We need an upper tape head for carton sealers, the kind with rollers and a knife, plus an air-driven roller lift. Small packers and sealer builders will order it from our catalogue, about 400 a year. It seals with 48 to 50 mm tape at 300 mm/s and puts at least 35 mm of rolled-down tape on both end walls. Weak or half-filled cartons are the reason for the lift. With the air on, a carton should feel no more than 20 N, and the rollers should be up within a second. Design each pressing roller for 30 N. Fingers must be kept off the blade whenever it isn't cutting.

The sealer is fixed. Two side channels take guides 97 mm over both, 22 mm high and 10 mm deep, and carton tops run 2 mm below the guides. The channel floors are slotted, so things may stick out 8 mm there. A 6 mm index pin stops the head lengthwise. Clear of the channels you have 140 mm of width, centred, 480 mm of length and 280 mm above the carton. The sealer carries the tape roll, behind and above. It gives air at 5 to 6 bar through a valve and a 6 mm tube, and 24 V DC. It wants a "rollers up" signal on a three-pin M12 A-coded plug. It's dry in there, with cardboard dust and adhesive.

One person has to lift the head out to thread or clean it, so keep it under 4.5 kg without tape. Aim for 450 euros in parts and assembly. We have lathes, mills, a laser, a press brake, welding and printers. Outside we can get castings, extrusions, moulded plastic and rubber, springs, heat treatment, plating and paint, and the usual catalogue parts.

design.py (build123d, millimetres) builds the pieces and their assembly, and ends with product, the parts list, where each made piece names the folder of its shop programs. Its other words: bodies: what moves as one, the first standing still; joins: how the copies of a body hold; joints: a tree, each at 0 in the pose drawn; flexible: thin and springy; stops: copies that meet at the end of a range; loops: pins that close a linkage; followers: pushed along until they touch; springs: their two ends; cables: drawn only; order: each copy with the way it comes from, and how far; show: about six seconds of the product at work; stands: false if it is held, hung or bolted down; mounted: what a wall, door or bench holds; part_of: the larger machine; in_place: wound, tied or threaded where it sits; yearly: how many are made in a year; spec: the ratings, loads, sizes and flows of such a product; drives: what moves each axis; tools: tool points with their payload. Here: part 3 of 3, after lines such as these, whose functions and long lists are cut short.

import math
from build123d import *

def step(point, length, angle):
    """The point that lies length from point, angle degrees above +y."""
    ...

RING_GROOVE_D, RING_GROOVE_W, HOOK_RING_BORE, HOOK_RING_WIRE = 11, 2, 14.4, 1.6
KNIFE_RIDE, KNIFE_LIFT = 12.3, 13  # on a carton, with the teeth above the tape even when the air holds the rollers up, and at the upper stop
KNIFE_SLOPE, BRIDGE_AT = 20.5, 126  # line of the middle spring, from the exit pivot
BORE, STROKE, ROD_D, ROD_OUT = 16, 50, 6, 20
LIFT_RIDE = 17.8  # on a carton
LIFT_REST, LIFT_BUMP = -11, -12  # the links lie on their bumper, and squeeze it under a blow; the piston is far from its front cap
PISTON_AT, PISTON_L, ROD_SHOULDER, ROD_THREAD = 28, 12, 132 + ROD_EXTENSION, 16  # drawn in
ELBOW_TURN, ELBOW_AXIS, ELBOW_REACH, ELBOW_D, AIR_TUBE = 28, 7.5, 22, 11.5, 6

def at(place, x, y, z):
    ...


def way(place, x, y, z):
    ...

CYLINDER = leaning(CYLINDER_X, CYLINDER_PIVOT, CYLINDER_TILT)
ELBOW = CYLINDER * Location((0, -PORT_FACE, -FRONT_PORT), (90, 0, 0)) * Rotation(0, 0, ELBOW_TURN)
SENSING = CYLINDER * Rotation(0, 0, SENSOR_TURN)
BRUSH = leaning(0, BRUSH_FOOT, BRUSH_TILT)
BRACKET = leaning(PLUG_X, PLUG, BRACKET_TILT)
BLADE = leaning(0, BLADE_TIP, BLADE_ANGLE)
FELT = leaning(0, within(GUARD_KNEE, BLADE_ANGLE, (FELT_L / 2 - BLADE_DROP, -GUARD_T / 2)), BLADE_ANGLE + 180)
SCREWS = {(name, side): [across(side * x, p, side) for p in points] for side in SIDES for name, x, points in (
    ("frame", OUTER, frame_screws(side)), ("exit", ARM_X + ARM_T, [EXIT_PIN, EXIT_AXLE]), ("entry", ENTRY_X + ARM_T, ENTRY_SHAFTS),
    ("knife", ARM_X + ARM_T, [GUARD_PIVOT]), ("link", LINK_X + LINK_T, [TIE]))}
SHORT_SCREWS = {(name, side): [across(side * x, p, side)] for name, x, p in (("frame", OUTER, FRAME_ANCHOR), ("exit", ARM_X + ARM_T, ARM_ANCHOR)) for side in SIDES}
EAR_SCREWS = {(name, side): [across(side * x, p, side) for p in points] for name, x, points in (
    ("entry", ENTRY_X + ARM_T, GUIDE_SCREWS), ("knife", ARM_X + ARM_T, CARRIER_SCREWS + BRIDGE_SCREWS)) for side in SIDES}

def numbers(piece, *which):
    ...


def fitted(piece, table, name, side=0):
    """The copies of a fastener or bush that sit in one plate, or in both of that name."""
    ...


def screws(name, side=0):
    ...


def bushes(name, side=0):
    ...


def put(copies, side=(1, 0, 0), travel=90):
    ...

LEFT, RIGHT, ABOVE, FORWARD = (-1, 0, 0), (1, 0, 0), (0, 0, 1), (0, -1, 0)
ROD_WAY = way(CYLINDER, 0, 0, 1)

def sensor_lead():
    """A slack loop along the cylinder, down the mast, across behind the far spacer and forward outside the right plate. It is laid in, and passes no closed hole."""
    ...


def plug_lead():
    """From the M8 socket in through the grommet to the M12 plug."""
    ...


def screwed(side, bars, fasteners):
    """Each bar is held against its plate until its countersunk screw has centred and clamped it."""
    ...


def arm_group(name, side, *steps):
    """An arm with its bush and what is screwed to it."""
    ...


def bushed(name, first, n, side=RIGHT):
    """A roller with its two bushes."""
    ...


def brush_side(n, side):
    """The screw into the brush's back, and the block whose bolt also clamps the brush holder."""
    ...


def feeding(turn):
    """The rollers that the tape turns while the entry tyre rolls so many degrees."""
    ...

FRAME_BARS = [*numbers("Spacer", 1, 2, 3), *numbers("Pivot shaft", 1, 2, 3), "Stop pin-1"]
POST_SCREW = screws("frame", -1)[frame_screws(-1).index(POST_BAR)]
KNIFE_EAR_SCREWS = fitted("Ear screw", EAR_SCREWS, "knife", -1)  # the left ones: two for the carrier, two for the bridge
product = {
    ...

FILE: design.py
    # Supply: 24 V DC, 100 mA from the host, on pins 1 (+) and 3 (0 V) of the M12 plug. The sensor's PNP output returns on pin 4. Both leads have three cores, pin to pin.
    # Air: 6 bar from the host's 3/2 valve to the elbow, whose needle is set for a lift of 0.6 s and which exhausts freely; the rear port breathes.
    # The host's stop button vents that valve through its exhaust throttle, and the springs lower the rollers.
    "cables": [sensor_lead(), plug_lead()],
    "spec": {
        "grams": 3300,
        "volts": 24,
        "mates": [["Plug shell-1", "M12x1"]],
        "work": [{"drive": "lift", "by": "fluid", "out": "entry swing", "travel": 60, "rated": 104}],
        "loads": [{"in": "Cylinder-1", "bar": 6}, *[{"on": f"Tyre-{n}", "newtons": 30, "way": [0, 0, 1]} for n in (1, 2)]],
        "flows": [{"of": "air", "bar": 6, "in": at(ELBOW, 0, ELBOW_REACH - 1, ELBOW_AXIS), "out": at(CYLINDER, 5, 0, -PISTON_AT - PISTON_L - STROKE + 3), "bore": 2}],
    },
    "order": [
        {"put": ["Left plate-1"]},
        *screwed(-1, [*FRAME_BARS, "Frame spring post-1"], [name for name in screws("frame", -1) if name != POST_SCREW]),
        put("Stop ring-1", RIGHT),
        *arm_group(
            "knife", -1,
            {"group": "blade", "steps": [{"put": ["Blade carrier-1"]}, put("Blade-1", way(BLADE, 0, 0, 1), 10), put(numbers("Blade screw", 1, 2), way(BLADE, 0, 0, 1), 10)]},
            put("@blade", RIGHT, 10), put(KNIFE_EAR_SCREWS[:2], LEFT, 15),
            {"group": "guard", "steps": [{"put": ["Guard-1"]}, put("Oil pad-1", way(FELT, 0, 0, 1), 10), put("Guard hinge-1", (0, 1, 0), 30), put(numbers("Guard screw", 1, 2), FORWARD, 10),
                                         put(numbers("Nut", 1, 2), (0, 1, 0), 10), put("Guard spring-1", (0, 1, 0), 40), put("Guard sleeve-1", ABOVE, 30), put("Arm shaft-3"),
                                         put("Guard ring-1", LEFT, 10)]},
            put("@guard", FORWARD, 60), put(fitted("Screw", SCREWS, "knife", -1), LEFT, 15), put("Guard ring-2", RIGHT, 10)),
        *arm_group("entry", -1, *screwed(-1, [*numbers("Entry shaft", 1, 2, 3), "Guide plate-1"], [*fitted("Screw", SCREWS, "entry", -1), fitted("Ear screw", EAR_SCREWS, "entry", -1)])),
        *arm_group("exit", -1, *screwed(-1, [*numbers("Arm shaft", 1, 2), "Arm spring post-1"], screws("exit", -1))),
        put(["Outer link sleeve-1", "Entry link sleeve-1", "Exit roller ring-1", "Entry pivot sleeve-1", "Exit pivot sleeve-1", "Stop sleeve-1", "Idler roller-1"]),
        {"put": ["Hook ring-1"], "path": [[0, *step((0, 0), -(HOOK_RING_BORE - RING_GROOVE_D) / 2, KNIFE_SLOPE)], [60, 0, 0]]},
        {"group": "left link", "steps": [{"put": ["Left link-1"]}, put(bushes("link", -1), LEFT, 10), *screwed(-1, ["Tie pin-1"], screws("link", -1)), put("Tie bumper-1", RIGHT, 30)]},
        put("@left link"),
        put(numbers("Middle link sleeve", 1, 2)),
        put("Spring bridge-1"),
        put(KNIFE_EAR_SCREWS[2:], LEFT, 15),
        {"group": "post", "steps": [{"put": ["Post bar-1"]}, put("Stop post-1", (0, 0, -1), 15)]},
        put("@post"),
        put(POST_SCREW, LEFT, 15),
        put("Stop sleeve-2"),
        put("Stop ring-2"),
        {"group": "right link", "steps": [{"put": ["Right link-1"]}, put(bushes("link", 1), RIGHT, 10)]},
        put("@right link"),
        put(screws("link", 1), RIGHT, 15),
        *bushed("exit roller", [{"put": ["Roller core-1"]}, put("Tyre-1", RIGHT, 60)], 1),
        *bushed("entry roller", [{"put": ["Roller core-2"]}, put("Tyre-2", RIGHT, 60)], 2),
        *bushed("guide roller", [{"put": ["Knurled roller-1"]}], 3),
        put(["Outer link sleeve-2", "Entry link sleeve-2", "Exit roller ring-2"]),
        *arm_group("entry", 1),
        put(screws("entry", 1), RIGHT, 15),
        *arm_group("exit", 1, *screwed(1, ["Arm spring post-2"], fitted("Short screw", SHORT_SCREWS, "exit", 1))),
        put(fitted("Screw", SCREWS, "exit", 1), RIGHT, 15),
        *arm_group("knife", 1),
        put(screws("knife", 1), RIGHT, 15),
        {"group": "right plate", "steps": [
            {"put": ["Right plate-1"]}, put(numbers("Clip stud", 1, 2, 3), LEFT, 15), put("Grommet-1", RIGHT, 10),
            *screwed(1, ["Clutch shaft-1", "Frame spring post-2"], screws("frame", 1)[-2:]), put("Tension stud-1", LEFT, 15), put("Tension spacer-1", LEFT, 110), put("Friction washer-2", LEFT, 110),
            *bushed("clutch roller", [{"put": ["Knurled roller-2"]}, put("Clutch-1", RIGHT, 40)], 4, LEFT), put("Friction washer-1", LEFT, 50)]},
        put("@right plate", RIGHT, 120),
        put(screws("frame", 1)[:-2], RIGHT, 15),
        *[put(name, LEFT, 40) for name in ("Presser sleeve-1", "Presser spring-1", "Tension washer-1", "Tension nut-1")],
        put([*numbers("Arm spring", 1, 2), "Knife spring-1"], ABOVE, 30),  # each is hooked at one end and stretched to the other
        {"group": "elbow", "steps": [{"put": ["Elbow stud-1", "Elbow body-1", "Elbow collar-1"]}, put("Elbow seal-1", way(ELBOW, 0, 0, -1), 8)]},
        {"group": "cylinder", "steps": [
            {"put": ["Cylinder-1", "Piston rod-1"]}, put("Rod nut-1", way(CYLINDER, 0, 0, -1), 25), put("Clevis-1", way(CYLINDER, 0, 0, -1), 20),
            put("Sensor-1", way(SENSING, 0, -1, 0), 15), put("Sensor clamp-1", way(CYLINDER, 0, 0, -1), 180), put("@elbow", way(ELBOW, 0, 0, 1), 15),
            put("Standoff-1", LEFT, 30), put("Eye washer-1", RIGHT, 15), put("Lock nut-1", RIGHT, 15)]},
        put("@cylinder", ROD_WAY, 220),
        put("Mast washer-1", LEFT, 10),
        put("Mast bolt-1", LEFT, 20),
        {"put": ["Clevis pin-1"], "path": [[16, 0, 0], [0, *step((0, 0), 70, 70)]]},
        put("Clevis clip-1", (0, 0, -1), 12),
        {"group": "brush", "steps": [{"put": ["Brush-1"]}, put("Brush holder-1", way(BRUSH, 0, 0, 1), 50)]},
        put("@brush", (0, -1, 0), 70),
        *brush_side(1, LEFT),
        *brush_side(2, RIGHT),
        {"group": "plug", "steps": [{"put": ["Plug shell-1", "Plug insert-1", *numbers("Plug pin", 1, 2, 3)]}, put("Connector bracket-1", way(BRACKET, 0, 0, 1), 20), put("Plug nut-1", way(BRACKET, 0, 0, 1), 20)]},
        put("Bracket pin-1", RIGHT, 10),
        {"put": ["@plug"], "path": [[3, 0, 0], [0, -50, 20]]},
        put("Bracket washer-1", RIGHT, 10),
        put("Bracket screw-1", RIGHT, 15),
        put("Nut-3", LEFT, 8),
        put("Earth screw-1", LEFT, 10),
        # The M12 plug comes on its tested lead, whose socket is passed out through the grommet. The sensor's lead is laid into the open clips and plugged in
        put("Lead socket-1", RIGHT, 20),
        put([*numbers("Cable clip", 1, 2), "Socket clip-1"], RIGHT, 20),
        put(numbers("Nut", 4, 5, 6), RIGHT, 10),
        put("Lead plug-1", (0, 1, 0), 10),
        {"put": ["Cable tie-1", "Spacer tie-1"], "in_place": "tied"},
    ],
    "show": [
        {"move": {"lift": LIFT_REST}, "seconds": 0.6},
        {"move": {"lift": LIFT_RIDE, **feeding(180)}, "seconds": 1.1},
        {"move": {"knife swing": -KNIFE_RIDE, **feeding(360)}, "seconds": 0.6, "steady": True},
        {"move": {"exit roller": -540, **feeding(900)}, "seconds": 1.6, "steady": True},
        {"move": {"knife swing": 0, "exit roller": -600}, "seconds": 0.3},
        {"move": {"lift": LIFT_REST, "exit roller": -800}, "seconds": 0.9},
        {"move": {"lift": ROD_OUT}, "seconds": 0.6},
        {"move": {"lift": 0}, "seconds": 0.5},
    ],
    "stands": False,
    "mounted": numbers("Side block", 1, 2),
    "part_of": "case sealing machine",
}
